Hello,

We assemble sensors in a clean room and need a six-door dry storage cabinet, purged with nitrogen, for wafer carriers, reels and boards that spoil in damp air. We sell it on to other plants as well, and expect to take 400 a year.

It should hold at least ten boxes of 400 x 400 x 190 mm. Each shelf must carry 80 kg spread evenly, and shelf heights must be adjustable. Operators should see the goods without opening a door, and each door needs a lock. A door should take under 50 N at the handle to open or close, and swing at least 170 degrees; the floor beside the cabinet is free.

With doors shut it gets 1,450 mm of width. It comes in through a doorway 900 mm wide and 2,100 mm high, and may weigh 250 kg empty. Two people move it by hand, without unloading it. Once in place it must stand firm on a floor that is up to 8 mm out of level. Empty, with every door standing straight out, it must not tip when a top handle is pulled with 150 N.

We set a humidity from 5 to 50% RH; the cabinet shows the actual value, holds it and sounds an alarm if it stays too high. It should dry from 50 to 5% RH within three hours on 20 L/min, then hold on 6 L/min or less. If the power fails, the gas must stop.

House nitrogen arrives at up to 5 bar in 6 mm tube, and mains is 110 V on a cord with an IEC C13 plug. Operators wear wrist straps with 4 mm plugs, so nothing may build up charge. Everything is wiped with isopropanol, inside and out.

Your shop cuts, folds and welds sheet metal. We understand that you can't press large panels, and that new press tools only make sense for small pieces at about 10,000 a year.

Regards

---

**Six doors, full-width shelves**

The boxes set the layout. Six doors could be two rows of three, but a 1,200 mm body with 50 mm jambs and posts then leaves (1,200 − 200) / 3 = 333 mm per opening, and a 400 mm box won't pass. Three rows of two give openings of 525 x 464 mm. I put one shelf at mid-height of each opening and one level with each cross rail. With the floor that makes six levels, and the tightest passes 219 mm of height. Ten boxes stand on the five shelves, and the floor stays free for light things.

I size each shelf for 100 kg (981 N) to have something over the 80 kg. A shelf is a 1,152 x 524 mm pan in 1.2 mm stainless 304, 20 mm deep. Its bending moment is 981 x 1,152 / 8 = 141 N·m. The pan alone would reach about 185 MPa and sag 7 mm, too near the 205 MPa yield. Two hat-shaped ribs underneath triple the stiffness, to about 40,000 mm⁴: 55 MPa and 2.5 mm.

Half-width shelves would pass the doors easily, but they need another line of uprights in the middle of the storage space. I keep full-width shelves and make the three centre posts removable, with two nuts each. A shelf tilted by 20 degrees measures about 1,091 x 417 mm and passes the 1,100 x 464 mm opening. The price is a 1.5 mm gap at each end of each post, right on the sealing face, which a squeezed sponge cord has to close.

Five slotted uprights carry the shelves on hooked clips, at a pitch of 25 mm. Notches in the shelf's end walls straddle the side clips, so a shelf can't creep forward into the latches.

The pan starts 100 mm behind the frame, 17 mm ahead of the front clips. A pan 590 mm deep would overhang them by 83 mm, and about 230 N on the front edge of an empty shelf would lift its rear; a 40 kg box set down there weighs 392 N. With 17 mm it takes 84 x 245 / 17 = 1,210 N, more than the shelf's whole load. The price is the gap behind the doors, where small loose goods can fall through, so they belong in boxes.

**A light shell that stands firm**

Painted mild steel loses because shelves and clips would scrape the paint off inside, and the bare steel would then shed. The shell is welded and passivated 304. It has about 6.6 m² of sheet, so 1.2 mm weighs 6.6 x 1.2 x 7.9 = 63 kg. Going to 2 mm adds 42 kg, and I estimate 227 kg for the whole cabinet, so that would break the limit.

Two 5 mm channels under the floor take the running gear, with 12 mm tapped pads for the bolts. Between the pads of the rear channel lie four more 12 mm plates, 20 kg of ballast against tipping. Loaded, the cabinet weighs 227 + 500 = 727 kg: 182 kg on each of four castors, or 242 kg by the catalogue rule that counts only three. I choose castors rated at 250 kg, with antistatic wheels and brakes on the front pair. Castors alone won't level it, so four M12 feet screw down beside them. They reach 10.5 mm below the wheels (six turns of 1.75 mm) with the thread still right through its pad.

**Closing a door on a soft seal**

A magnetic seal, as on a refrigerator, won't hold to 304. I use a hollow EPDM sponge gasket, 11 mm high, on the door. Shut, the door stands 8 mm off the frame, which squeezes the gasket by 27%.

Something has to pull the door those last 3 mm. A quarter-turn handle drives a cranked cam behind the centre post, where it climbs an acetal strike whose ramp rises 5 mm. Steel shims of 1 mm under the strike set the squeeze. Left and right cams share one strike, and their tips stay at least 4 mm apart. If someone pulls a latched door with 150 N, the cam's section at its square hole sees 150 x 54 / 16.2 = 500 MPa, and the seal's own push adds to that. Ordinary 304 would bend there, so the cam is 420 hardened to 48 HRC.

The hinge pins stand 15.5 mm outside the door's edge, so the door folds back until its pan meets the hinge bracket at 217 degrees. Slots in the hinge leaves level it. The window is 5 mm toughened glass, since isopropanol crazes acrylic. Bare glass would charge when wiped, so both faces have a clear conductive coating. The pane sits between carbon-filled foam tapes, which earth it, under screwed retainers, so a broken one can be changed.

**Two flows of nitrogen**

The gas space is about 1.198 x 0.648 x 1.643 m, or 1,275 L. If the gas mixes well, 20 L/min takes it from 50 to 5% RH in 1,275 / 20 x ln 10 = 147 minutes. Holding needs far less. A single 5 to 50 L/min meter would then work at the very bottom of its scale, so I split the line after a regulator set to 2 bar. One branch has a 0.5 to 5 L/min meter, the other 5 to 50 L/min, each with a needle valve and a normally closed solenoid valve. Without power, springs shut both.

Gas enters about three quarters of the way up the right wall, passes down through the perforated shelves and leaves by a one-way valve in the floor by the left wall. The humidity probe hangs in the lowest tier, far below the inlets. Mains stays in a box outside the right wall, and only 12 V and signals go to the controller above the doors. A closed pan behind the flow meters' window keeps fingers from the mains parts.

**Making 400 a year**

Nearly everything is sheet, so flat blanks and a press brake suit both the shop and the volume. Laser-cut pieces need corner reliefs and holes clear of the bends. Shelves, uprights and the doors' inner channels go on the turret punch, which wants like holes; there it also draws the tapped collars for the retainer screws. Only the shelf clip earns a progressive die: 25 x 400 = 10,000 a year. Gaskets are extruded and mitred, and strikes are milled from dissipative acetal plate. Hinges, locking handles, castors, feet, glass, valves, meters and the 12 V supply are bought.

Uprights are welded to the walls first, while these lie flat, and the ballast into its channel; then the shell is welded in a jig and passivated. Running gear, probe, cables and fascia follow. The gas box is built and wired on the bench and hung as a unit. Clips and shelves go in before the posts, and the glazed doors last, when the strikes are shimmed.

**Against the brief**

- Width 1,450 mm: met. It is 1,280 mm, or 1,309 mm with the left brake pedal turned outward.
- Doorway: met. It is 735 mm deep over the handles, 754 mm with the rear wheels turned back, and 1,831 mm high.
- 250 kg: estimated at 227 kg with ballast, and stronger castors add to that; to be weighed.
- Ten boxes, adjustable shelves, windows, a lock per door: met.
- 80 kg per shelf: the shelf meets it at 100 kg. The clips are the weak link, at an estimated 98 MPa, and 195 MPa at twice that load; a proof load has to confirm them.
- Moving it loaded: castor loads are within rating on a flat floor. On an uneven one a diagonal pair can take nearly all, up to 727 / 2 = 364 kg each: missed there. The castors must be rated at 400 kg, and are perhaps taller; then the feet must be longer by as much, or they lose their reach below the wheels. Which castor, and how tall, is to be worked out. The push by two people is to be tested.
- Handle under 50 N: estimated at 20 to 30 N, to be tested.
- 170 degrees: met, with 217.
- 8 mm out of level: met, with 10.5 mm.
- Tipping at 150 N: about 163 kg of body lies 288 mm behind the front feet, 20 kg of ballast 528 mm behind them and 44 kg of doors 394 mm ahead of them, so 9.81 x (163 x 288 + 20 x 528 − 44 x 394) / 1,642 = 240 N, with the pull square to the 1,642 mm line from the feet to the handle. Met by calculation, to be tested.
- Three hours at 20 L/min: 147 minutes calculated, to be tested with goods inside, above all on the top shelf, which lies above the inlets.
- Holding on 6 L/min: the low meter ends at 5 L/min; whether that holds 5% RH is to be tested.
- 5 to 50% RH, display and alarm: provided, to be tested. The probe is only good to 3% RH, which is coarse at a setting of 5%: the air may really be at 8%, so the low end is missed. A probe that is more accurate in dry gas must replace it, and has yet to be chosen.
- Gas stops without power: met.
- 6 mm tube, 5 bar, 110 V, C13 cord, 4 mm strap plugs: met.
- No charge: antistatic wheels, drag chain and earthed shell drain the steel; resistance to earth is to be tested. The panes drain through their tapes: at 10 MΩ·cm, 2 mm of tape on 122 cm² has 10,000,000 x 0.2 / 122 = 16 kΩ. Strikes are dissipative and gas tubes antistatic, but the other plastic parts, such as knobs, clips, cables and display, can still charge: missed there. They need dissipative plastics, and which of them are sold so is to be worked out. Only the mains inlet and switch must stay insulating, so goods must be kept away from them.
- Isopropanol: met by 304, glass, EPDM and the display window, which is PET because acrylic would craze; missed at the flow meters, which are acrylic and must be wiped with water. They must be glass-tubed; whether two of these fit side by side in the gas box is to be checked.

There are no floor anchors, and someone may open the doors before the feet are down. On front wheels turned back, 30 mm behind the feet, the cabinet would tip at 139 N without its ballast. With it, that takes 9.81 x (163 x 258 + 20 x 498 − 44 x 424) / 1,654 = 198 N. The room also needs an oxygen alarm, and the manual calls for it.

**Open points**

Still to be drawn into the model below:

- before release: castors and feet, the remaining dissipative plastics, flow meters, and the humidity probe.

design.py (build123d, millimetres) builds the pieces and their assembly, and ends with product, the parts list, where each made piece names the folder of its shop programs. Its other words: bodies: what moves as one, the first standing still; joins: how the copies of a body hold; joints: a tree, each at 0 in the pose drawn; stops: copies that meet at the end of a range; loops: pins that close a linkage; order: each copy with the way it comes from, and how far; show: about six seconds of the product at work; carries: the load of its use; yearly: how many are made in a year; spec: the ratings, loads, sizes and flows of such a product; harnesses: wires and cables with their ends, holds and runs, cut to length. Part 1 of 3:

FILE: design.py
"""The frame's sealing face is y = 0."""
from build123d import *


WALL, SKIN, DOUBLER, PLATE = 1.2, 1, 3, 5  # sheet of shell and shelves; of doors and covers; behind hinges and handles; tapped
RELIEF_T, CORNER_GAP = 2.5, 0.15  # at folded corners: relief in thicknesses, gap in mm
WELD_GAP = 0.6  # room for a plate that is welded between two bends

# Shell
WIDTH, DEPTH, TOP, BOTTOM = 1200, 650, 1831, 101
PROUD = 41  # doors, fascia, rail covers and plinth before the frame
JAMB, RETURN, BACK_LAP, DECK_RIM, CORNER_R = 50, 20, 23, 45, 3.6
FLOOR, OPENING, TIER = 187, 464, 550
POST_W, POST_GAP = 50, 1.5  # the fitting gap at each end
CLEAT_W, CLEAT_H, CLEAT_T, CLEAT_SLOT = 44, 28, 2, 17
COVER_H, PLINTH_H, FASCIA_H = 38, 62, 56
INSIDE_X, INSIDE_Y = WIDTH / 2 - WALL, DEPTH - 2 * WALL
TIERS = [FLOOR + OPENING / 2 + k * TIER for k in range(3)]
RAILS = [z + TIER / 2 for z in TIERS[:2]]
HEAD = TIERS[2] + OPENING / 2
ESD_X, ESD_Z = 588, 1283  # wrist-strap sockets on the jambs
VENT, VENT_D = (-570, 205), 22  # relief valve in the floor, by the left wall
PORT_D, PORT_HOLE, GLAND_HOLE = 14, 14.3, 12.2  # M14 x 1 bulkheads for 6 mm tube; M12 cable glands

# Base
CHANNEL_W, PAD_L, PAD_W, PAD_T, PAD_X = 110, 230, 90, 12, 475
BALLAST_L, BALLAST_W, BALLAST_Y = 710, 75, 62  # between the rear pads, clear of the ground screw
CASTOR_X, CASTOR_Y, CASTOR_T = 535, 50, 3
CASTOR_BOLTS = [(x, y) for x in (-40, 40) for y in (-30, 30)]  # EN 12532 top plate
WHEEL_D, FORK_GAP, TRAIL, PEDAL_PIN = 75, 37, 35, (0, -46, -19.5)
FOOT_X, FOOT_Y, FOOT_TURNS = 380, 55, 31
CHAIN_X, GROUND_X, GROUND_Y = -35, 80, 20

# Shelving
UPRIGHT_W, UPRIGHT_D, UPRIGHT_YS = 80, 20.8, (130, 565)
SLOT_W, SLOT_H, SLOT_PITCH, SLOT_Z, SLOTS = 20, 6.5, 25, 210, 63
CLIP_W, CLIP_TONGUE, CLIP_T, CLIP_REACH, CLIP_DROP, CLIP_HOOK, CLIP_PLAY = 26, 19, 2, 24, 28, 4.1, 0.3
SHELF_L, SHELF_W, SHELF_H, SHELF_Y = 1152, 524, 20, 362  # starts just ahead of the front clips, so that a box on its edge can't tip it
SKIRT, SKIRT_NOTCH, NOTCH_YS = 4, CLIP_W + 2, [SHELF_Y - y for y in UPRIGHT_YS]  # the end walls straddle the clips
SHELF_HOLE, SHELF_PITCH, SHELF_HOLES, RIB_Y, RIB_H = 16, (120, 98), (10, 6), 100, 16
SEATS = [SLOT_Z + k * SLOT_PITCH for k in (8, 20, 30, 42, 52)]

# Door: x from the hinge edge, y from mid-height, z from the front face inward
DOOR_X, DOOR_W, DOOR_H, DOOR_T, LIP = 575.5, 574, 502, 33, 18
WINDOW_X, WINDOW_W, WINDOW_H, WINDOW_R = 267, 390, 350, 25
PANE_W, PANE_H, PANE_T, PANE_ROOM = 410, 370, 5, 2
TAPE_W, TAPE_T, TAPE_SET = 8, 3, 2  # free and squeezed
BLOCK_L, COLLAR_H = 40, 1.1
LINER_Z, LINER_IN = 22, LIP + CORNER_GAP
RAIL_W = DOOR_H / 2 - LINER_IN - PANE_H / 2 - PANE_ROOM
RETAINER_W, RETAINER_PITCH, RETAINER_Z = 18, 150, SKIN + PANE_T + 2 * TAPE_SET
GASKET_W, GASKET_H, GASKET_IN = 14, 11, 2
OPEN, SWING, PUSHED = {-1: 180, 1: 183}, 217, 0.2

# Hinge
HINGE_X, HINGE_Z, HINGE_YS = -15.5, 8, (-147, 147)
BRACKET_L, BRACKET_W, SPINE_H, BRACKET_SCREW, TAP_DEPTH = 125, 17, 17, 25, 13
LEAF_L, LEAF_T, LEAF_SCREW_Z, LEAF_PITCH = 70, 3, 23, 23
PIN_D, PIN_BORE, WASHER_T = 6, 6.1, 0.5

# Handle: x along the lever, z outward from the door's face
LATCH_X, LATCH_HOLE = 519, 45
ROSE_D, ROSE_H, BARREL_D, BARREL_L, NECK_D, NECK_H = 48, 13, 22, 23, 25, 3
SPINDLE_D, SPINDLE_L, SQUARE, SQUARE_L = 17, 24, 9, 2.6
LEVER_L, LEVER_BACK, LEVER_TOP, CAP_Z, CAP_L = 96, 30, 44, 38.5, 22
CAM_W, CAM_T, CAM_CRANK, CAM_L = 20, 3, 27, 54
STRIKE_W, STRIKE_T, STRIKE_STUD, SHIM_T = 45, 24, (0, -20), 1
STRIKE_TOP, CREST, TOE, RAMP = -30, 6, 52, 5  # downward from the spindles; the ramp's rise

# Controller
FASCIA_Z, FASCIA_POSTS = TOP - FASCIA_H / 2, (-575, 0, 575)
PANEL_X, BUZZER_X = 450, 187
SENSOR_Y, SENSOR_Z, SENSOR_D, SENSOR_L, SENSOR_STUD, BAND_T = 44, 360, 12, 50, 14, 1.2
OVERLAY, FILM_T = (198, 45, 3), 0.35  # long, high, corner radius
DISPLAY_X, DISPLAY, DISPLAY_R, FILTER_T = -46, (72, 29), 1, 1
KEYS, KEY_D, KEY_RISE, KEY_HOLE = [(14 + 24 * k, 0) for k in range(4)], 13, 0.5, 10.5
BOARD, BOARD_T, BOARD_GAP = (200, 46), 1.6, 11
BOARD_HOLES = [(x, y) for x in (-94, 26, 74) for y in (-18, 18)]
PLUGS = {"J1": (-90, 0), "J2": (-78, -10), "J3": (-78, 8)}  # supply and valve, buzzer, sensor

# Gas box: from its lower front corner on the right wall
BOX_Y, BOX_Z, BOX_W, BOX_D, BOX_H, SLOPE, BOX_RIM = 80, 1243, 80, 250, 300, 125, 14
SWITCH_AT, REGULATOR_AT, GAUGE_AT = 19, 72, 140  # up the slope
SWITCH_CUT, INLET_CUT = (28, 11), (27.5, 32)
METER_XS, METER_Z, METER_PORTS, METER_WALL = (27, 53), 80, (-38, 38), 30
COVER_X, COVER_SCREWS = BOX_W - SKIN - 0.3, [(72, 45), (72, 255)]
OUTLETS = [(114, 192), (140, 192)]
BOX_STUDS, BOX_LOOM = [(75, 80), (195, 80), (195, 240), (195, 160)], (104, 225)  # the last stud earths the shell
REAR_X, MAINS_Z, GAS_Z, EARTH_Z, SUPPLY_Z, SUPPLY_HOLES = 33, 45, 110, 155, 245, (-19.5, 19.5)
VALVES, VALVE_PORT, VALVE_SCREWS = [(19, 151, SKIN), (METER_XS[1], 125, SKIN)], 13, (-10, 10)  # low and high flow
REGULATOR_PORTS = {"in": (12, 8), "out": (0, -12), "gauge": (-12, 8)}

# Wiring
CABLE_D, HEADER_GLANDS = 5.2, (495, 530)  # control and probe cable
BOSS_D, BOSS_L, BOSS_SPIGOT = 20, 12, 16  # stands the wall's gland off, so that the cable bends clear of the shelves
SEAL_AT, STRIP_AT = 20, -10  # along a gland: its grip, and the end of the cable's jacket
MOUNT_W, CLIP_Z, MOUNT_H = 19, 6.5, 4.5  # adhesive base of clips and tie mounts; the cable's axis and the tie's bridge above it
TRUNK_Y, TRUNK_ZS, RIM_CLIP = 181, range(1545, 1776, 115), (110, 1815)  # behind the front upright and over its top
LEAD_Y, LEAD_ZS = 57, range(550, 1751, 150)  # behind the jamb, clear of the hinge screws
MAINS_X, PAIR_Z, STEM_Y, INLINE_Z, SPLICE_Z = 57, 102, 166, 226, 167  # in the gas box: mains stem, switch pair, 12 V stem with its plug and splice
BASE_MOUNTS = {"rear": (208, PAIR_Z, 0), "middle": (135, PAIR_Z, 0), "front": (62, 128, 90),
               "tail": (STEM_Y, 266, 90), "plug": (STEM_Y, 192, 90), "valves": (STEM_Y, 142, 90)}  # y, z, turn from level
REAR_MOUNTS = {"lower": 105, "upper": 165}
FACE_MOUNTS, RIM_MOUNTS, RIM_Y = {"near": 240, "far": 315}, {"control": (425, -1), "probe": (450, 1)}, -14  # in the fascia
LUG_T, LUG_L, LUG_D = 0.8, 17, 4.3  # ring terminals

UP, DOWN = (Align.CENTER, Align.CENTER, Align.MIN), (Align.CENTER, Align.CENTER, Align.MAX)
CUT = Mode.SUBTRACT
FLIP, TO_FRONT, TO_BACK, TO_LEFT, TO_RIGHT = Rot(180, 0, 0), Rot(90, 0, 0), Rot(-90, 0, 0), Rot(0, -90, 0), Rot(0, 90, 0)


# ---- Shared features

def folded(corners, t, length, plane, radii=None):
    """A bent strip, centred on the plane. The sheet lies left of the corners; inside radii are t unless given."""
    right = [Vector(c) for c in corners]
    normals = [Vector(a.Y - b.Y, b.X - a.X).normalized() for a, b in zip(right, right[1:])]
    left = [p + (m + n) * t / (1 + m.dot(n)) for p, m, n in zip(right, normals[:1] + normals, normals + normals[-1:])]
    with BuildPart() as strip:
        with BuildSketch(plane.offset(-length / 2)) as section:
            Polygon(*right, *left[::-1], align=None)
            for k, r in enumerate(radii or [t] * (len(right) - 2), 1):
                inner, outer = (left, right) if normals[k - 1].cross(normals[k]).Z > 0 else (right, left)
                fillet(section.vertices().sort_by_distance(inner[k])[0], r)
                fillet(section.vertices().sort_by_distance(outer[k])[0], r + t)
        extrude(amount=length, dir=plane.z_dir)
    return strip.part


def trough(w, h, lip=0):
    """Corners of a U that stands on its web, or of a C with lips."""
    corners = [(-w / 2, h), (-w / 2, 0), (w / 2, 0), (w / 2, h)]
    return [(lip - w / 2, h), *corners, (w / 2 - lip, h)] if lip else corners


def tray(l, w, h, t, lip=0, skirt=0):
    """A pan on z = 0 with four walls, lips along l, ends higher by skirt, and relieved corners as they leave the brake."""
    with BuildPart() as pan:
        for corners, length, plane in ((trough(w, h, lip), l, Plane.YZ), (trough(l, h + skirt), w, Plane.XZ)):
            with BuildPart():
                add(folded(corners, t, length - 2 * (t + CORNER_GAP), plane))
                with Locations(plane.offset(-length / 2), plane.offset(length / 2)):
                    Box(l + w, 2 * RELIEF_T * t, 2 * RELIEF_T * t, mode=CUT)
    return pan.part


def holes(d, *places, depth=12):
    with Locations(*places):
        Cylinder(d / 2, depth, mode=CUT)


def rod(d, z0, z1, mode=Mode.ADD):
    with Locations((0, 0, min(z0, z1))):
        Cylinder(d / 2, abs(z1 - z0), align=UP, mode=mode)


def hexagon(af, z0, z1, mode=Mode.ADD):
    with BuildSketch(Plane.XY.offset(z0)) as section:
        RegularPolygon(af / 2, 6, major_radius=False)
    extrude(section.sketch, z1 - z0, mode=mode)


def turned(*profile, mode=Mode.ADD):
    with BuildSketch(Plane.XZ) as section:
        Polygon(*profile, align=None)
    revolve(section.sketch, Axis.Z, mode=mode)


def push_in(*mouths):
    with Locations(*mouths):  # sockets for 6 mm tube, drawn short and without collets
        rod(11, -12, 0)
        rod(6, -8, 0, CUT)
        rod(4, -13, 0, CUT)


# ---- Shell

def side():
    corners = [(-JAMB, RETURN), (-JAMB, 0), (0, 0), (0, DEPTH), (-BACK_LAP, DEPTH)]
    with BuildPart() as panel:
        add(folded(corners, WALL, TOP - BOTTOM, Plane.XY.offset((TOP + BOTTOM) / 2), [CORNER_R - WALL] * 3))
        for z, align in ((FLOOR, DOWN), (HEAD, UP)):  # the return ends at floor and header
            with Locations((-JAMB, 0, z)):
                Box(2 * CORNER_R, 3 * RETURN, TIER, align=align, mode=CUT)
        screws = [(DOOR_X - HINGE_X, z + y + k * BRACKET_SCREW) for z in TIERS for y in HINGE_YS for k in (-1, 1)]
        holes(5.5, *[Pos(x - WIDTH / 2, 0, z) * TO_FRONT for x, z in [*screws, (FASCIA_POSTS[2], FASCIA_Z)]])
        holes(8.2, Pos(ESD_X - WIDTH / 2, 0, ESD_Z) * TO_FRONT)
    return panel.part


def make_left_side():
    return side().mirror(Plane.YZ)


def make_right_side():
    with BuildPart() as panel:
        add(side())
        for d, places in ((PORT_HOLE, OUTLETS), (BOSS_SPIGOT + 0.3, [BOX_LOOM]), (5, BOX_STUDS)):
            holes(d, *[Pos(0, BOX_Y + y, BOX_Z + z) * TO_RIGHT for y, z in places])
    return panel.part


def make_back():
    with BuildPart() as back:
        Box(WIDTH - 2 * CORNER_R, TOP - BOTTOM, WALL, align=UP)
    return back.part


def deck(front):
    """Roof or floor, face down, with rims on three sides and the given front flange between the jambs."""
    with BuildPart() as pan:
        add(folded(trough(2 * INSIDE_X, DECK_RIM), WALL, INSIDE_Y - 2 * CORNER_R, Plane.XZ.offset(-INSIDE_Y / 2)))
        add(folded([(RETURN, 0), (INSIDE_Y, 0), (INSIDE_Y, DECK_RIM)], WALL, 2 * INSIDE_X - 5 * WALL, Plane.YZ))
        add(folded([*front, (0, 0), (RETURN, 0)], WALL, WIDTH - 2 * (JAMB - CORNER_R), Plane.YZ))
        with Locations((0, 3 * WALL, 0)), GridLocations(WIDTH - JAMB, 0, 2, 1):  # ears that reach the jambs
            Box(JAMB - 7 * WALL, 4 * WALL, WALL, align=UP)
    return pan.part


def make_floor():
    with BuildPart() as floor:
        add(deck([(0, FLOOR - BOTTOM)]))
        holes(VENT_D + 0.3, (-VENT[0], VENT[1]))
    return floor.part


def make_roof():
    with BuildPart() as roof:
        add(deck([(RETURN, TOP - HEAD), (0, TOP - HEAD)]))
        holes(6, *[Pos(x, DEPTH * k / 4, DECK_RIM / 2) * TO_RIGHT for x in (-INSIDE_X, INSIDE_X) for k in (1, 2, 3)])  # plug welds
        holes(6, *[Pos(WIDTH * k / 3, INSIDE_Y, DECK_RIM / 2) * TO_BACK for k in (-1, 0, 1)])
        for d, x in ((5.5, FASCIA_POSTS[1]), *[(GLAND_HOLE, x) for x in HEADER_GLANDS]):
            holes(d, Pos(-x, 0, FASCIA_H / 2) * TO_BACK)
    return roof.part


def make_cross_rail():
    return tray(WIDTH - 2 * JAMB, TIER - OPENING, RETURN, WALL)


def make_centre_post():
    return folded(trough(POST_W, RETURN), WALL, OPENING - 2 * POST_GAP, Plane.XZ)  # comes off by two nuts, so that the shelves can pass


def make_post_cleat():
    with BuildPart() as cleat:  # sets the post flush with the frame; the slot takes up the opening's height
        add(folded([(WALL, CLEAT_H), (WALL, 0), (RETURN, 0)], CLEAT_T, CLEAT_W, Plane.YZ))
        with BuildSketch(Plane.XZ), Locations((0, CLEAT_SLOT)):
            SlotOverall(10, 7, rotation=90)
        extrude(amount=-RETURN, mode=CUT)
    return cleat.part


def make_strike():
    with BuildPart() as strike:  # lies in the post; both cams climb its ramp and draw their doors in
        with BuildSketch(Plane.YZ):
            Polygon((STRIKE_TOP, 0), (TOE, 0), (TOE, STRIKE_T - RAMP), (CREST, STRIKE_T), (STRIKE_TOP, STRIKE_T), align=None)
        extrude(amount=STRIKE_W / 2, both=True)
        holes(7, STRIKE_STUD, depth=3 * STRIKE_T)
    return strike.part


def make_strike_shim():
    with BuildPart() as shim:  # one more or less sets the gaskets' squeeze
        with Locations((0, (STRIKE_TOP + TOE) / 2)):
            Box(STRIKE_W, TOE - STRIKE_TOP, SHIM_T, align=UP)
        holes(7, STRIKE_STUD)
    return shim.part


def make_rail_cover():
    return tray(WIDTH, COVER_H, PROUD, SKIN)


def make_plinth():
    return tray(WIDTH, PLINTH_H, PROUD, SKIN)


def make_fascia():
    with BuildPart() as fascia:
        add(tray(WIDTH, FASCIA_H, PROUD, SKIN))
        holes(22.3, (BUZZER_X, 0))  # IEC 60947-5-1
        with Locations((PANEL_X, 0)):
            holes(KEY_HOLE, *KEYS)
            holes(4.2, *BOARD_HOLES)  # standoffs under the overlay
            with Locations((DISPLAY_X, 0)):
                Box(*DISPLAY, 4 * SKIN, mode=CUT)
    return fascia.part


def make_base_channel():
    with BuildPart() as channel:  # its low leg lies on the floor's flange, its high leg props the floor
        add(folded([(0, PLINTH_H), (0, 0), (CHANNEL_W, 0), (CHANNEL_W, FLOOR - BOTTOM - WALL)], PLATE, 2 * INSIDE_X - 4 * WALL, Plane.YZ))
        with Locations((-CASTOR_X, CASTOR_Y), (CASTOR_X, CASTOR_Y)):
            holes(9, *CASTOR_BOLTS)
        holes(13, (-FOOT_X, FOOT_Y), (FOOT_X, FOOT_Y))
        holes(4, (CHAIN_X, GROUND_Y))  # M4
        holes(5, (GROUND_X, GROUND_Y))  # M5
    return channel.part


def make_castor_pad():
    with BuildPart() as pad:  # tapped for castor and foot
        with Locations((0, CHANNEL_W / 2)):
            Box(PAD_L, PAD_W, PAD_T)
        with Locations((CASTOR_X - PAD_X, CASTOR_Y)):
            holes(8, *CASTOR_BOLTS)
        holes(12, (FOOT_X - PAD_X, FOOT_Y))
    return pad.part


def make_ballast_plate():
    with BuildPart() as plate:  # four in the rear channel keep the cabinet standing when its doors are open
        Box(BALLAST_L, BALLAST_W, PAD_T, align=UP)
    return plate.part


# ---- Shelving

def make_upright():
    length = TOP - DECK_RIM - 1 - FLOOR
    with BuildPart() as upright:
        add(folded(trough(UPRIGHT_W, UPRIGHT_D), WALL, length, Plane.YZ.offset(length / 2)))
        with Locations(*[(SLOT_Z - FLOOR + SLOT_H / 2 + k * SLOT_PITCH, 0) for k in range(SLOTS)]):
            Box(SLOT_H, SLOT_W, 4 * WALL, mode=CUT)
    return upright.part


def make_shelf_clip():
    """Its tongue hooks over a slot's lower edge; its shoulders and curved heel are wider than the slot."""
    back = CLIP_PLAY - WALL - 2 * CLIP_T
    corners = [(0, -CLIP_DROP), (CLIP_REACH, -CLIP_DROP), (CLIP_REACH, CLIP_T), (back, CLIP_T), (back, -CLIP_HOOK)]
    with BuildPart() as clip:
        add(folded(corners, CLIP_T, CLIP_W, Plane.YZ, radii=[16, CLIP_T, CLIP_T]))
        with Locations((0, back)), GridLocations(CLIP_W, 0, 2, 1):
            Box(CLIP_W - CLIP_TONGUE, 2 * (CLIP_PLAY - back), CLIP_DROP, mode=CUT)
    return clip.part


def make_shelf():
    with BuildPart() as shelf:
        add(tray(SHELF_L, SHELF_W, SHELF_H, WALL, lip=12, skirt=SKIRT))
        with GridLocations(*SHELF_PITCH, *SHELF_HOLES):
            Hole(SHELF_HOLE / 2)
        with Locations(*[(0, y, SHELF_H) for y in NOTCH_YS]):
            Box(SHELF_L, SKIRT_NOTCH, SKIRT, align=UP, mode=CUT)
    return shelf.part


def make_shelf_rib():
    return folded([(-36, 0), (-22, 0), (-22, RIB_H), (22, RIB_H), (22, 0), (36, 0)], WALL, SHELF_L - 6, Plane.YZ)


# ---- Door

def neck_outline(play=0.0):
    with BuildSketch() as outline:  # four flats key the rose in the door
        Circle(NECK_D / 2 + play)
        Rectangle(BARREL_D + 0.4 + 2 * play, BARREL_D + 0.4 + 2 * play, mode=Mode.INTERSECT)
    return outline.sketch


LEAF_SCREWS = [y + k * LEAF_PITCH for y in HINGE_YS for k in (-1, 0, 1)]
RETAINER_SCREWS = [(k * RETAINER_PITCH, RETAINER_W / 2 + SKIN) for k in (-1, 0, 1)]
COLLARS = [(x, y - PANE_ROOM) for x, y in RETAINER_SCREWS]
LINER_X, LINER_Y = PANE_W / 2 + PANE_ROOM, PANE_H / 2 + PANE_ROOM
LATCH_Y = LATCH_X - WINDOW_X - LINER_X


def make_door_pan():
    with BuildPart() as pan:
        with Locations((DOOR_W / 2, 0)):
            add(tray(DOOR_H, DOOR_W, DOOR_T, SKIN, LIP), rotation=(0, 0, 90))
        with BuildSketch():
            with Locations((WINDOW_X, 0)):
                RectangleRounded(WINDOW_W, WINDOW_H, WINDOW_R)
            with Locations((LATCH_X, 0)):
                add(neck_outline(0.15))
        extrude(amount=SKIN, mode=CUT)
        holes(4.5, *[Pos(0, y, LEAF_SCREW_Z) * TO_RIGHT for y in LEAF_SCREWS])
    return pan.part


def make_hinge_strip():
    with BuildPart() as strip:  # tapped M4 behind the door's edge
        with Locations((LEAF_SCREW_Z - DOOR_T / 2, 0)):
            Box(DOOR_T - 6, 2 * LEAF_SCREWS[-1] + 20, PLATE, align=UP)
        holes(4, *[(0, y) for y in LEAF_SCREWS])
    return strip.part


def make_handle_doubler():
    with BuildPart() as plate:  # behind the door's skin
        with BuildSketch():
            RectangleRounded(68, 110, 5)
            add(neck_outline(0.15), mode=CUT)
        extrude(amount=DOUBLER)
    return plate.part


def liner(outer_leg, length, shift=0.0):
    """A channel of the door's inner frame, with its edge toward the pane on y = 0."""
    with BuildPart() as channel:
        add(folded([*outer_leg, (outer_leg[-1][0], LINER_Z), (0, LINER_Z), (0, SKIN)], SKIN, length, Plane.YZ.offset(shift)))
        with Locations(*COLLARS):
            rod(4 + SKIN, LINER_Z - SKIN - COLLAR_H, LINER_Z)
            Hole(2)
    return channel.part


def make_door_rail():
    lip = [(RAIL_W + LINER_IN - SKIN, DOOR_T), (RAIL_W, DOOR_T)]  # carries the gasket between the pan's lips
    return liner(lip, DOOR_W - 2 * LINER_IN, DOOR_W / 2 - WINDOW_X)


def make_opposite_door_rail():
    return make_door_rail().mirror(Plane.YZ)


def make_hinge_stile():
    return liner([(WINDOW_X - LINER_X - LINER_IN, SKIN)], 2 * LINER_Y)


def make_latch_stile():
    with BuildPart() as stile:
        add(liner([(DOOR_W - LINER_IN - WINDOW_X - LINER_X, SKIN)], 2 * LINER_Y))
        holes(LATCH_HOLE, (0, LATCH_Y, LINER_Z))
    return stile.part


def retainer(length):
    with BuildPart() as strip:
        add(folded([(-TAPE_W, RETAINER_Z), (SKIN, RETAINER_Z), (SKIN, LINER_Z), (RETAINER_W, LINER_Z)], SKIN, length, Plane.YZ))
        holes(4.5, *[(x, y, LINER_Z) for x, y in RETAINER_SCREWS])
    return strip.part


def make_long_retainer():
    return retainer(PANE_W - 0.6)


def make_side_retainer():
    with BuildPart() as strip:
        add(retainer(PANE_H + 2 * RETAINER_W))
        with GridLocations(PANE_H + 2 * RETAINER_W, 0, 2, 1):  # foot and web stop short of the long retainers
            Box(2 * (RETAINER_W + TAPE_W) + 1, 2 * RETAINER_W, RETAINER_Z + RELIEF_T * SKIN, align=UP, mode=CUT)
            Box(2 * RETAINER_W, 4 * SKIN, DOOR_T, align=UP, mode=CUT)
    return strip.part


def make_pane():
    with BuildPart() as pane:
        Box(PANE_W, PANE_H, PANE_T, align=UP)
    return pane.part


def make_setting_block():
    with BuildPart() as block:
        Box(BLOCK_L, PANE_ROOM, RETAINER_Z - 2 * SKIN, align=UP)
    return block.part


def make_glazing_tape():
    with BuildPart() as tape:
        Box(PANE_W, PANE_H, TAPE_T, align=UP)
        Box(PANE_W - 2 * TAPE_W, PANE_H - 2 * TAPE_W, TAPE_T, align=UP, mode=CUT)
    return tape.part


def gasket_section():
    with BuildSketch() as section:  # hollow D
        Rectangle(GASKET_W, GASKET_H, align=(Align.CENTER, Align.MIN))
        fillet(section.vertices().group_by(Axis.Y)[-1], 6)
        offset(amount=-1.5, mode=CUT)
    return section.face()


def gasket(side_length):
    length = side_length - 2 * GASKET_IN
    with BuildPart() as strip:
        extrude(Plane.YZ.offset(-length / 2) * gasket_section(), length, dir=(1, 0, 0))
        with BuildSketch():  # mitres
            Trapezoid(length, GASKET_W, 45)
        extrude(amount=2 * GASKET_H, both=True, mode=Mode.INTERSECT)
    return strip.part


def make_long_gasket():
    return gasket(DOOR_W)


def make_side_gasket():
    return gasket(DOOR_H)


# ---- Hinge

PIN_Z, NOTCH = PROUD - HINGE_Z, LEAF_L + 2 * WASHER_T


def make_hinge_bracket():
    with BuildPart() as bracket:
        with BuildSketch():
            Rectangle(BRACKET_W, BRACKET_L)
        extrude(amount=PROUD, taper=1)
        fillet(bracket.edges().group_by(Axis.Z)[-1].filter_by(Axis.X), 12)
        fillet([e for e in bracket.edges() if e.center().Z > 1 and abs(e.center().X) > 1], 7)
        with Locations((0, 0, SPINE_H)):
            Box(BRACKET_W, NOTCH, PROUD, align=UP, mode=CUT)
        holes(5, (0, -BRACKET_SCREW), (0, BRACKET_SCREW), depth=2 * TAP_DEPTH)
        with Locations((0, 0, PIN_Z)), Locations(TO_BACK, TO_FRONT):  # its pin and thrust washers
            rod(PIN_D, 0, NOTCH / 2)
            rod(12, LEAF_L / 2 + 0.05, NOTCH / 2)
    return bracket.part


def behind_jamb(width, x):
    with BuildPart() as plate:
        with Locations((x, 0)):
            Box(width, BRACKET_L, DOUBLER, align=UP)
        holes(5.5, (0, -BRACKET_SCREW), (0, BRACKET_SCREW))
    return plate.part


def make_hinge_packer():
    return behind_jamb(20, 4.7)  # solid under the bracket's screws


def make_hinge_doubler():
    return behind_jamb(JAMB - 2 * WALL - WELD_GAP, DOOR_X - HINGE_X - (WIDTH - JAMB + WELD_GAP) / 2)  # bridges wall and return, clear of the sealing face


def make_hinge_leaf():
    with BuildPart() as leaf:
        with BuildSketch():
            Rectangle(2 * HINGE_Z, 2 * LEAF_L)
        extrude(amount=7.6 - HINGE_X, taper=1)
        fillet(leaf.edges().group_by(Axis.Z)[-1].filter_by(Axis.Y), 7)
        Box(DOOR_T - HINGE_Z - 2, LEAF_L, LEAF_T, align=(Align.MIN, Align.CENTER, Align.MIN))
        Box(LEAF_L, LEAF_L, LEAF_L, mode=Mode.INTERSECT)
        fillet(leaf.edges().filter_by(Axis.Y).sort_by_distance((HINGE_Z, 0, LEAF_T))[0], 1.5)
        with BuildSketch(), Locations((LEAF_SCREW_Z - HINGE_Z, 0)), GridLocations(0, LEAF_PITCH, 1, 3):  # slots to level the door
            SlotOverall(6.5, 4.5, rotation=90)
        extrude(amount=LEAF_T, mode=CUT)
        holes(PIN_BORE, Pos(0, 0, -HINGE_X) * TO_BACK, depth=LEAF_L)
    return leaf.part


# ---- Handle

STOP_R, STOP_H, SEAL_Z, SEAL_W, RING_D, RING_DEPTH = 6.4, 12, 2, 2.6, 32, 1.2
PLUG_D, BOLT_W, BOLT_T, BOLT_Z, THROW, CAP_PIVOT = 12, 9, 3.5, 5, 3, -9.5  # key cylinder, its bolt and its cover's pivot


def make_rose():
    with BuildPart() as rose:
        turned((0, 0), (ROSE_D / 2, 0), (ROSE_D / 2 - 0.1, 4.5), (15, 5), (14.8, 9), (12.7, 9), (12.5, ROSE_H), (0, ROSE_H))
        fillet(rose.edges().filter_by(GeomType.CIRCLE).sort_by(SortBy.RADIUS)[-2], 3)
        fillet([e for e in rose.edges().filter_by(GeomType.CIRCLE) if round(e.radius, 1) in (15, 14.8, 12.5)], 1.2)
        extrude(neck_outline(), -NECK_H)
        rod(BARREL_D, -BARREL_L, 0)  # M22 x 1.5
        Hole(SPINDLE_D / 2 + 0.1)
        holes(SPINDLE_D + 3.2, (0, 0, SEAL_Z), depth=SEAL_W)  # O-ring groove behind the lock
        with BuildSketch():  # O-ring groove toward the door
            Circle(RING_D / 2 + 1.8)
            Circle(RING_D / 2 - 0.2, mode=CUT)
        extrude(amount=RING_DEPTH, mode=CUT)
        with Locations((0, 0, BOLT_Z + BOLT_T / 2)), PolarLocations(SPINDLE_D / 2, 2, 180, 180):  # a pocket for the bolt of either hand
            Box(2 * THROW, BOLT_W + 0.4, BOLT_T + 0.4, mode=CUT)
        with BuildSketch(Plane.XY.offset(-BARREL_L)):  # quarter-turn stop
            Circle(SPINDLE_D / 2 + 1)
            Circle(STOP_R + 0.3, mode=CUT)
            Rectangle(BARREL_D, BARREL_D, align=Align.MIN, mode=Mode.INTERSECT)
        extrude(amount=STOP_H - 1.5)
    return rose.part


def grip():
    """The crowned outside that lever and cap share."""
    with BuildPart() as body:
        with BuildSketch(Plane.XY.offset(LEVER_BACK)):
            with BuildLine():
                ThreePointArc((0, 13), (-13, 0), (0, -13))
                near = TangentArc((0, -13), (LEVER_L, -8), tangent=(1, 0))
                far = TangentArc((0, 13), (LEVER_L, 8), tangent=(1, 0))
                TangentArc(near @ 1, far @ 1, tangent=near % 1)
            make_face()
        extrude(amount=LEVER_TOP - LEVER_BACK + 1, dir=(0, 0, 1), taper=1)
        with BuildSketch(Plane.XZ):
            with BuildLine():
                crown = ThreePointArc((-15, LEVER_TOP - 1.5), (30, LEVER_TOP), (LEVER_L + 10, LEVER_TOP - 4))
                Polyline(crown @ 1, (LEVER_L + 10, 0), (-15, 0), crown @ 0)
            make_face()
        extrude(amount=20, both=True, mode=Mode.INTERSECT)
        fillet(body.faces().sort_by(Axis.Z)[-1].edges(), 5)
    return body.part


def make_lever():
    with BuildPart() as lever:
        add(grip())
        with Locations((CAP_PIVOT, 0, CAP_Z)):  # seat and rivet hole of the cap
            rod(2 * (CAP_L - CAP_PIVOT) + 0.4, 0, 10, CUT)
            rod(3.1, -4, 0, CUT)
            rod(4.1, -5.1, -4, CUT)
        turned((0, -SPINDLE_L), (SPINDLE_D / 2, -SPINDLE_L), (SPINDLE_D / 2, ROSE_H), (11.2, ROSE_H), (11.4, LEVER_BACK), (0, LEVER_BACK))
        fillet([e for e in lever.edges().filter_by(GeomType.CIRCLE) if round(e.radius, 2) == 11.4], 1)
        with Locations((LEVER_L + 1.5, 0, LEVER_BACK)):  # the tip turns in toward the door
            Cone(3.6, 5.5, 3, align=DOWN)
        with Locations((0, 0, -SPINDLE_L)):
            Box(BARREL_D, BARREL_D, STOP_H, align=(Align.MIN, Align.CENTER, Align.MIN), mode=CUT)  # room for the rose's stop
            rod(2 * STOP_R, 0, STOP_H)
            Box(SQUARE, SQUARE, SQUARE_L, align=DOWN)
            holes(5, (0, 0, -SQUARE_L), depth=2 * TAP_DEPTH)
        with Locations((0, 0, BOLT_Z + BOLT_T)):  # bore of the cylinder and guide of the bolt
            rod(PLUG_D + 0.1, 0, LEVER_TOP, CUT)
            rod(PLUG_D + 1.1, 0, 2.2, CUT)
            with Locations((-THROW, 0, -BOLT_T / 2)):
                Box(SPINDLE_D, BOLT_W + 0.1, BOLT_T + 0.1, mode=CUT)
        with BuildSketch(Plane.XY.offset(LEVER_BACK)) as hollow:
            Polygon((13, -9), (90, -5), (90, 5), (13, 9), align=None)
            fillet(hollow.vertices(), 4)
        extrude(amount=7.5, taper=5, mode=CUT)
    return lever.part


def make_lever_cap():
    """Swings aside on its rivet to bare the keyhole."""
    with BuildPart() as cap:
        add(grip())
        with Locations((CAP_PIVOT, 0, CAP_Z)):
            rod(2 * (CAP_L - CAP_PIVOT), 0, 10, Mode.INTERSECT)
            rod(3, -4, 0)
            rod(4, -5, -4)
    return cap.part


def make_lock_plug():
    with BuildPart() as plug:  # half a turn of its crank pin throws the bolt; wafers and key are not drawn
        rod(PLUG_D, BOLT_Z + BOLT_T + 0.1, CAP_Z - 0.3)
        with Locations((0, 0, BOLT_Z + BOLT_T + 0.1)):
            rod(PLUG_D + 1, 0, 2)
            with Locations((THROW / 2, 0)):
                rod(3, -3, 0)
        with Locations((0, 0, CAP_Z)):
            Box(7.5, 2, 22, align=DOWN, mode=CUT)
    return plug.part


def make_lock_bolt():
    with BuildPart() as bolt:  # slides out of the spindle into the rose
        with BuildSketch(Plane.XY.offset(BOLT_Z)):
            Circle(SPINDLE_D / 2 - 0.3)
            with Locations((-THROW - 0.1, 0)):
                Rectangle(SPINDLE_D, BOLT_W, mode=Mode.INTERSECT)
            with Locations((THROW / 2, THROW / 4)):
                SlotCenterToCenter(THROW / 2, 3.1, rotation=90, mode=CUT)
        extrude(amount=BOLT_T)
    return bolt.part


def make_cam():
    """Cranked to reach the strike behind the centre post."""
    tongue = -PROUD - WALL - SHIM_T - STRIKE_T
    with BuildPart() as cam:
        add(folded([(CAM_L, tongue), (CAM_CRANK, tongue), (CAM_CRANK - 5, -SPINDLE_L), (-12, -SPINDLE_L)], CAM_T, CAM_W, Plane.XZ, [1.5 * CAM_T] * 2))
        fillet(cam.edges().filter_by(Axis.Z).group_by(Axis.X)[-1], 3)
        Box(SQUARE + 0.2, SQUARE + 0.2, 2 * PROUD, mode=CUT)
    return cam.part


# ---- Controller

def make_overlay():
    with BuildPart() as film:
        with BuildSketch():
            RectangleRounded(*OVERLAY)
            with Locations((DISPLAY_X, 0)):
                RectangleRounded(*DISPLAY, DISPLAY_R, mode=CUT)
        extrude(amount=FILM_T)
        for z, mode in ((FILM_T, Mode.ADD), (0, CUT)):  # closed, embossed keys
            with Locations(*[(x, y, z) for x, y in KEYS]):
                Cone(KEY_D / 2 + KEY_RISE, KEY_D / 2, KEY_RISE, align=UP, mode=mode)
    return film.part


def make_display_filter():
    with BuildPart() as lens:
        Box(DISPLAY[0] + 10, DISPLAY[1] + 10, FILTER_T, align=UP)
    return lens.part


def make_board():
    with BuildPart() as board:
        Box(*BOARD, BOARD_T, align=UP)
        holes(3.2, *BOARD_HOLES)
        holes(1.8, *[(x, y + peg) for x, y in KEYS for peg in (-4.5, 4.5)])  # the keys' pegs
    return board.part


# ---- Gas box

BOX_OUTLINE = [(BOX_D, BOX_H), (SLOPE, BOX_H), (0, BOX_H - SLOPE), (0, 0), (BOX_D, 0)]


def on_slope(s):
    return Pos(BOX_W / 2, 0, BOX_H - SLOPE) * Rot(45, 0, 0) * Pos(0, s)


def on_rear(z, x=REAR_X):
    return Pos(x, BOX_D - SKIN, z) * TO_BACK


def make_box_band():
    corners = [Vector(BOX_W, *c) for c in BOX_OUTLINE]
    with BuildPart() as band:
        add(folded(BOX_OUTLINE, SKIN, BOX_W - 3, Plane.YZ.offset((BOX_W - 3) / 2)))
        for a, b in zip(corners, corners[1:]):  # rims that keep the cover in
            along = (b - a).normalized()
            start, end = a + along * 2.5 * (a != corners[0]), b - along * 2.5 * (b != corners[-1])
            add(folded([(-3, 0), (0, 0), (0, BOX_RIM)], SKIN, (end - start).length, Plane((start + end) / 2, (1, 0, 0), -along)))
        with Locations(*[Pos(c) * Rot(turn, 0, 0) for c, turn in zip(corners[1:], (-67.5, -22.5, 45))]):  # mitres
            Box(3 * SKIN, 4 * BOX_RIM, 0.4, mode=CUT)
        with Locations((BOX_W / 2, 0, 85)):
            Box(54, 4 * SKIN, 116, mode=CUT)
        with Locations(on_slope(SWITCH_AT)):
            Box(*SWITCH_CUT, 4 * SKIN, mode=CUT)
        holes(30.5, on_slope(REGULATOR_AT))
        holes(40.5, on_slope(GAUGE_AT))
        holes(3.4, *[Pos(at) * Pos(0, y) for at in VALVES for y in VALVE_SCREWS])
    return band.part


def box_plate(x, inset):
    """The front part of a plate that lies inside the band."""
    with BuildPart() as plate:
        with BuildSketch(Plane.YZ.offset(x)) as outline:
            Polygon(*BOX_OUTLINE, align=None)
            offset(amount=-inset)
            fillet(outline.vertices().sort_by(Axis.X)[:3], 2)
            split(bisect_by=Plane.YZ.offset(BOX_D - 20), keep=Keep.BOTTOM)
        extrude(amount=SKIN)
    return plate.part


def make_box_base():
    with BuildPart() as base:
        add(box_plate(0, SKIN))
        add(folded([(COVER_X - 2 * SKIN, BOX_D - SKIN), (0, BOX_D - SKIN), (0, BOX_D - 20)], SKIN, BOX_H - 2 * SKIN, Plane.XY.offset(BOX_H / 2)))
        for d, places in ((6, BOX_STUDS), (PORT_D + 1, OUTLETS), (22, [BOX_LOOM])):
            holes(d, *[Pos(0, y, z) * TO_RIGHT for y, z in places])
        holes(4.2, *[on_rear(z, x) for x, z in COVER_SCREWS])
        holes(3.4, *[on_rear(SUPPLY_Z + z) for z in SUPPLY_HOLES])
        holes(PORT_HOLE, on_rear(GAS_Z))
        holes(5, on_rear(EARTH_Z))
        with Locations(on_rear(MAINS_Z)):  # IEC 60320 C14
            Box(*INLET_CUT, 4 * SKIN, mode=CUT)
    return base.part


def make_box_cover():
    with BuildPart() as cover:
        add(box_plate(COVER_X - SKIN, 2.5))
        add(folded([(COVER_X, BOX_D - 20), (COVER_X, BOX_D), (COVER_X - BOX_RIM, BOX_D)], SKIN, BOX_H - 5, Plane.XY.offset(BOX_H / 2)))
        holes(3.4, *[on_rear(z, x) for x, z in COVER_SCREWS])
    return cover.part


def make_cover_rest():
    x, z = COVER_X - SKIN - 0.3, BOX_H - SKIN  # keeps a finger from pressing the cover in
    return folded([(x, z - BOX_RIM), (x, z), (x - BOX_RIM, z)], SKIN, 60, Plane.XZ.offset(-SLOPE - 35))


def make_meter_bracket():
    width = COVER_X - 2 * SKIN - 0.3
    with BuildPart() as bracket:  # a pan that shuts the window off from the mains parts
        with Locations(Pos(SKIN + width / 2, METER_WALL + SKIN, METER_Z) * TO_FRONT):
            add(tray(width, 130, METER_WALL - 0.3, SKIN))
        holes(PORT_HOLE, *[Pos(x, METER_WALL, METER_Z + z) * TO_BACK for x in METER_XS for z in METER_PORTS])
    return bracket.part


# ---- Bought parts

def make_screw(d, length, head_d, head_h, key=0, dome=0.3):
    """A round head with a hexagon socket, or else a cross recess."""
    with BuildPart() as screw:
        rod(head_d, 0, head_h)
        fillet(screw.edges().sort_by(Axis.Z)[-1], dome)
        rod(d, -length, 0)
        if key:
            hexagon(key, head_h / 2, head_h, CUT)
        else:
            with Locations((0, 0, head_h)), PolarLocations(0, 2, angular_range=180):
                Box(head_d / 2, d / 5, head_h, mode=CUT)
    return screw.part


def make_bolt(d, length, af, head_h):
    with BuildPart() as bolt:
        hexagon(af, 0, head_h)
        rod(d, -length, 0)
    return bolt.part


def make_nut(d, af, h, dome=0):
    with BuildPart() as nut:
        hexagon(af, 0, h)
        if dome:
            rod(af - 0.4, h, dome)
            fillet(nut.edges().sort_by(Axis.Z)[-1], af / 2 - 0.4)
        rod(d, 0, h + 2 * bool(dome), CUT)
    return nut.part


def make_round(bore, *steps):
    """Washers, pins, studs and bushes, from steps of (diameter, from, to)."""
    with BuildPart() as part:
        for step in steps:
            rod(*step)
        if bore:
            Hole(bore / 2)
    return part.part


def make_ring_nut(bore, d, h, flutes):
    with BuildPart() as nut:
        add(make_round(bore, (d, 0, h)))
        with PolarLocations(d / 2 + 1.5, flutes):
            Hole(2.7)
    return nut.part


def make_cable_gland():
    with BuildPart() as gland:
        turned((0, -8), (6, -8), (6, 5.5), (8.35, 5.5), (8.35, 16), (6, 22), (0, 22))
        hexagon(15, 0, 3.5)
        rod(7.5, -8, 8, CUT)
        Hole(CABLE_D / 2)  # its seal, drawn tight on the cable
    return gland.part

def make_gland_boss():
    with BuildPart() as boss:  # its spigot lines the wall's cut edge with a rounded mouth, and is welded from inside
        add(make_round(12, (BOSS_D, -BOSS_L, 0), (BOSS_SPIGOT, -BOSS_L - WALL, 0)))
        fillet(boss.edges().group_by(Axis.Z)[0].sort_by(SortBy.RADIUS)[0], 1.5)
    return boss.part


def make_cable_clip():
    with BuildPart() as clip:
        Box(MOUNT_W, MOUNT_W, 1, align=UP)
        Box(CABLE_D + 2.4, 8, CLIP_Z + 3, align=UP)
        holes(CABLE_D, Pos(0, 0, CLIP_Z) * TO_FRONT)
        with BuildSketch(Plane.XZ), Locations((0, CLIP_Z + 2)):  # the cable snaps in through a flared mouth
            Trapezoid(CABLE_D - 0.4, 2, 65, rotation=180)
        extrude(amount=4, both=True, mode=CUT)
    return clip.part


def make_tie_mount():
    with BuildPart() as mount:
        Box(9, 9, MOUNT_H, align=UP)
        Box(9, 4, MOUNT_H - 1.5, align=UP, mode=CUT)
        Box(MOUNT_W, MOUNT_W, 1, align=UP)
    return mount.part


def make_earth_terminal():
    with BuildPart() as lug:
        rod(8, 0, LUG_T)
        Box(9, 3, LUG_T, align=(Align.MIN, Align.CENTER, Align.MIN))
        Hole(5.3 / 2)
        with Locations(Pos(LUG_L, 0, LUG_D / 2 + 0.1) * TO_LEFT):  # barrel and sleeve as one
            rod(LUG_D, 0, 10)
            rod(3, 0, 10, CUT)
    return lug.part


def make_sensor_clip():
    with BuildPart() as clip:  # its two legs are drawn shut
        Box(SENSOR_STUD + 5, 10, 2 * BAND_T, align=(Align.MIN, Align.CENTER, Align.MIN))
        with Locations(Pos(0, 0, SENSOR_D / 2 + BAND_T) * TO_FRONT):
            Cylinder(SENSOR_D / 2 + BAND_T - 0.1, 10)
            Hole(SENSOR_D / 2 - 0.1)
        holes(4.4, (SENSOR_STUD, 0))
        holes(6, (SENSOR_STUD, 0), depth=2)
    return clip.part


def make_strap_socket():
    with BuildPart() as socket:
        hexagon(10, 0, 3)
        rod(9.5, 3, 8)
        fillet(socket.edges().sort_by(Axis.Z)[-1], 2.5)
        rod(8, -14, 0)
        rod(4, -12, 8, CUT)  # blind, for a 4 mm banana plug
    return socket.part


def make_o_ring(bore, cord):
    with BuildPart() as ring:
        Torus((bore + cord) / 2, cord / 2)
    return ring.part


AXLE = (0, -TRAIL, WHEEL_D / 2 - BOTTOM)


def make_castor_plate():
    with BuildPart() as plate:
        with BuildSketch():
            RectangleRounded(100, 80, 9)
        extrude(amount=-CASTOR_T)
        holes(9, *CASTOR_BOLTS)
        rod(60, -11.5, 0)
        rod(10, -16, 0)
    return plate.part


def make_castor_fork():
    with BuildPart() as fork:
        with BuildSketch(Plane.YZ) as leg:
            Polygon((27, -11.5), (-52, -11.5), (-52, -30), (-46, AXLE[2] - 11), (-22, AXLE[2] - 11), (27, -24), align=None)
            fillet(leg.vertices().sort_by(Axis.Y)[:4], 10)
        extrude(amount=FORK_GAP / 2 + CASTOR_T, both=True)
        fillet(fork.edges().group_by(Axis.Z)[-1].filter_by(Axis.Y), 5)
        with Locations((0, 0, -14.5)):
            Box(FORK_GAP, 2 * WHEEL_D, WHEEL_D, align=DOWN, mode=CUT)
        rod(10.2, -16, 0, CUT)
        with Locations(Pos(AXLE) * TO_RIGHT, Pos(AXLE) * TO_LEFT), Locations((0, 0, FORK_GAP / 2 + CASTOR_T)):
            add(make_bolt(8, 22, 13, 6))
        with Locations(Pos(PEDAL_PIN) * TO_RIGHT):
            Cylinder(2.5, 46)
    return fork.part


def make_castor_wheel():
    with BuildPart() as wheel:
        Cylinder(WHEEL_D / 2, 32)
        fillet(wheel.edges().filter_by(GeomType.CIRCLE), 8)
        holes(54, (0, 0, 16), (0, 0, -16), depth=8)
        Cylinder(11, 36.6)
        Hole(4.1)
    return wheel.part


def make_brake_pedal():
    with BuildPart() as pedal:
        add(folded([(-44, -27), (-42, -18), (-22, -20), (-16, 2), (0, 2)], 2, 36, Plane.YZ))
        with Locations(TO_RIGHT):
            Cylinder(4.2, 36)
            Hole(2.6)
    return pedal.part


def make_foot():
    with BuildPart() as foot:
        turned((0, 6), (30, 6), (30, 13), (12, 31), (6, 31), (6, 130), (0, 130))
        hexagon(17, 31, 38)
    return foot.part


def make_chain():
    """The first link lies flat under its screw; six hang, and the last drags on the floor."""
    with BuildPart() as link:
        with BuildSketch(mode=Mode.PRIVATE) as path:
            SlotOverall(18, 6.5, rotation=90)
        with BuildSketch(Plane.XZ), Locations((3.25, 0)):
            Circle(1)
        sweep(path=path.wire())
    hanging = [Pos(0, 11.3, -5.9 - 15.9 * k) * Rot(0, 0, 90 * (k + 1)) * TO_FRONT for k in range(6)]
    return Part([place * link.solid() for place in [Pos(0, 5.7, 1), *hanging, Pos(0, 19, -93.55) * Rot(-8, 0, 0)]])


def bulkhead(length):
    hexagon(17, 0, 4)
    rod(PORT_D, -length, 0)


INLET_MOUTHS = [Pos(0, 0, 13), Pos(0, 0, -14) * FLIP]
OUTLET_MOUTHS = [Pos(17, 0, 10) * TO_RIGHT, Pos(0, 0, -14) * FLIP]
REGULATOR_MOUTHS = {name: Pos(x, y, -56) * FLIP for name, (x, y) in REGULATOR_PORTS.items()}
GAUGE_MOUTH = Pos(0, 0, -34) * FLIP
METER_MOUTHS = [Pos(0, 14, z) * TO_BACK for z in METER_PORTS]
VALVE_MOUTHS = [Pos(0, 27, VALVE_PORT) * TO_BACK, Pos(0, -27, VALVE_PORT) * TO_FRONT]
TEE_MOUTHS = [Pos(0, -18, 8) * TO_FRONT, Pos(0, 0, 26)]
SENSOR_MOUTH = Pos(0, 0, SENSOR_L / 2 + 9)
# Tips of the push-on tabs
MAINS_TABS = [Pos(x, y, -32) * FLIP for x, y in ((-7, -3), (7, -3), (0, -7))]  # live after the fuse, neutral, earth
SWITCH_TABS = [Pos(x, 0, -21) * FLIP for x in (-5, 5)]
COIL_TABS = [Pos(x, -11, 63) for x in (-4, 4)]


def tabs(width, length, tips):
    with Locations(*tips):  # IEC 61210
        Box(0.8, width, length, align=DOWN)


def make_gas_inlet():
    with BuildPart() as union:
        bulkhead(12)
        push_in(*INLET_MOUTHS)
        with Locations(INLET_MOUTHS[0]):  # takes the supply's 6 mm tube, ISO 14743
            rod(6, -15, 0, CUT)
        Hole(2)
    return union.part


def make_gas_outlet():
    with BuildPart() as elbow:
        bulkhead(12)
        rod(13, 4, 17)
        push_in(*OUTLET_MOUTHS)
        rod(4, -12, 13, CUT)
        holes(3.8, OUTLET_MOUTHS[0], depth=34)
    return elbow.part


def make_tee():
    with BuildPart() as tee:
        rod(6, -8, 1)
        rod(13, 1, 15)
        push_in(*TEE_MOUTHS)
        Hole(2)
        holes(3.8, TEE_MOUTHS[0], depth=36)
    return tee.part


def make_relief_valve():
    with BuildPart() as valve:
        hexagon(27, 0, 4)
        rod(VENT_D, -22, 0)
        rod(25, 4, 32)
        fillet(valve.edges().sort_by(Axis.Z)[-1], 5)
        rod(17, -22, 27, CUT)  # its flap is not drawn
        with Locations((0, 0, 17)):  # a closed hood with four side ports, which goods can't cover
            holes(11, TO_FRONT, TO_RIGHT, depth=30)
    return valve.part


def make_post_seal():
    with BuildPart() as cord:  # sponge cord, as the post's end squeezes it between the bends of frame and cleat
        with BuildSketch(Plane.YZ):
            Polygon((0, -WALL), (3 * WALL, -WALL), (3 * WALL, POST_GAP + 0.8), (0, POST_GAP + 0.8), align=None)
            for r, corner, align in ((2 * WALL, (0, 0), (Align.MIN, Align.MAX)), (2 * CLEAT_T, (WALL, 0), Align.MIN)):
                with Locations(corner):
                    RectangleRounded(RETURN, RETURN, r, align=align, mode=CUT)
        extrude(amount=CLEAT_W / 2, both=True)
    return cord.part


def make_sensor():
    with BuildPart() as probe:
        Cylinder(SENSOR_D / 2, SENSOR_L)
        with Locations((0, 0, 8 - SENSOR_L / 2)), PolarLocations(SENSOR_D / 2, 6):  # slots of its filter cap
            Box(2, 2, 10, mode=CUT)
        with Locations(SENSOR_MOUTH):  # M8 socket, IEC 61076-2-104
            rod(8, -9, 0)
            rod(5.8, -7, 0, CUT)
    return probe.part


def make_regulator():
    with BuildPart() as body:
        with Locations((0, 0, -SKIN)):
            Box(40, 40, 44, align=DOWN)
        rod(30, -SKIN, 12)
        rod(10, 12, 24)
        push_in(*REGULATOR_MOUTHS.values())
        rod(34, -43.5, -39, CUT)
    return body.part


def make_regulator_knob():
    with BuildPart() as knob:
        turned((5.1, 12), (14.5, 12), (13.5, 41), (0, 41), (0, 25), (5.1, 25))
        fillet(knob.edges().sort_by(Axis.Z)[-1], 1.5)
        with PolarLocations(14.3, 14):
            rod(2.4, 20, 42, CUT)
    return knob.part


def make_gauge():
    with BuildPart() as case:
        turned((0, -22), (20, -22), (20, 0), (23.5, 0), (23.5, 3), (22, 4.5), (19, 4.5), (19, -4), (0, -4))
        push_in(GAUGE_MOUTH)
    return case.part


def make_gauge_dial():
    with BuildPart() as dial:
        rod(38, -4, -3)
        with Locations((0, 0, -3)), PolarLocations(15.5, 21, -45, 270, endpoint=True):
            Box(3, 0.5, 0.6, mode=CUT)
    return dial.part


def make_gauge_needle():
    with BuildPart() as needle:
        rod(4, -3, -1)
        with BuildSketch(Plane.XY.offset(-2)):
            Polygon((-10, -10), (6, 4), (4, 6), align=None)
        extrude(amount=0.5)
    return needle.part


def make_flow_meter():
    with BuildPart() as block:
        with Locations((0, -13, 3)):
            Box(25, 26, 102)
            rod(15, 51, 56)
        with Locations((0, -13, -28)):  # tapered bore over the float's seat
            Cone(2.7, 3.6, 69, align=UP, mode=CUT)
            rod(4.4, -13, 0, CUT)
        with Locations(*METER_MOUTHS):
            rod(PORT_D, -14, -2)
        push_in(*METER_MOUTHS)
        holes(4, *METER_MOUTHS, depth=54)
        holes(6.1, Pos(0, -26, METER_PORTS[0]) * TO_FRONT, depth=16)
        with Locations(*[(0, -26, 6 * k - 24) for k in range(10)]):  # scale
            Box(9, 0.6, 0.5, mode=CUT)
    return block.part


def make_needle_knob():
    with BuildPart() as knob:
        turned((0, -7), (3, -7), (3, 0), (6, 0), (6, 9), (10.5, 9), (10.5, 24), (9, 25.5), (7.5, 25.5), (7.5, 25), (0, 25))
        with PolarLocations(10.6, 30):
            rod(1.2, 9, 26, CUT)
    return knob.part


def make_solenoid_valve():
    with BuildPart() as valve:
        Box(22, 30, 56, align=UP)
        rod(14, 56, 62)
        tabs(2.8, 7, COIL_TABS)
        push_in(*VALVE_MOUTHS)
        turned((0, 12), (1.5, 12), (1.5, 18), (8, 18), (8, 23), (4.1, 23), (4.1, 42), (0, 42), mode=CUT)  # seat and plunger tube
        holes(4, VALVE_MOUTHS[0], depth=2 * 23.5)
        holes(4, VALVE_MOUTHS[1], depth=2 * 28)
        holes(3, (0, 5.5, 16), depth=6)
        holes(3, *[(0, y) for y in VALVE_SCREWS])
    return valve.part


def make_switch():
    with BuildPart() as housing:
        Box(SWITCH_CUT[0] + 3, SWITCH_CUT[1] + 3, 2, align=UP)
        Box(SWITCH_CUT[0] - 0.3, SWITCH_CUT[1] - 0.3, 14, align=DOWN)
        snaps(SWITCH_CUT[0])
        Box(22, 9, 14, mode=CUT)
        holes(1.3, TO_FRONT, depth=10)
        tabs(4.8, 7, SWITCH_TABS)
    return housing.part


def snaps(width):
    with BuildSketch(Plane.XZ) as barbs:
        Polygon((width / 2 + 0.6, -SKIN), (-width / 2 - 0.6, -SKIN), (0.5 - width / 2, -8), (width / 2 - 0.5, -8), align=None)
    extrude(barbs.sketch, 3, both=True)


def make_rocker():
    with BuildPart() as rocker:
        with BuildSketch(Plane.XZ):
            Polygon((-10, -2), (10, -2), (8, 7), (0, 3.2), (-10, 2.4), align=None)
        extrude(amount=4.3, both=True)
        Cylinder(0.6, 9.8, rotation=TO_FRONT)
    return rocker.part


TERMINALS = [(7.6 * k, 24, 13) for k in range(-2, 3)]  # live, neutral, earth, 0 V, 12 V


def make_mains_inlet():
    with BuildPart() as inlet:
        Box(31, 36, 3, align=UP)
        Box(INLET_CUT[0] - 0.4, INLET_CUT[1] - 0.4, 24, align=DOWN)
        snaps(INLET_CUT[0])
        with Locations((0, -5, 3)):
            Box(24.6, 16.6, 16.5, align=DOWN, mode=CUT)
        with Locations((0, 10, 3)):  # fuse drawer
            Box(23, 7, 1)
        with Locations(*MAINS_TABS), Locations((0, 0, -8)):  # pins
            Box(2, 4, 24, align=DOWN)
        tabs(6.3, 8, MAINS_TABS)
    return inlet.part
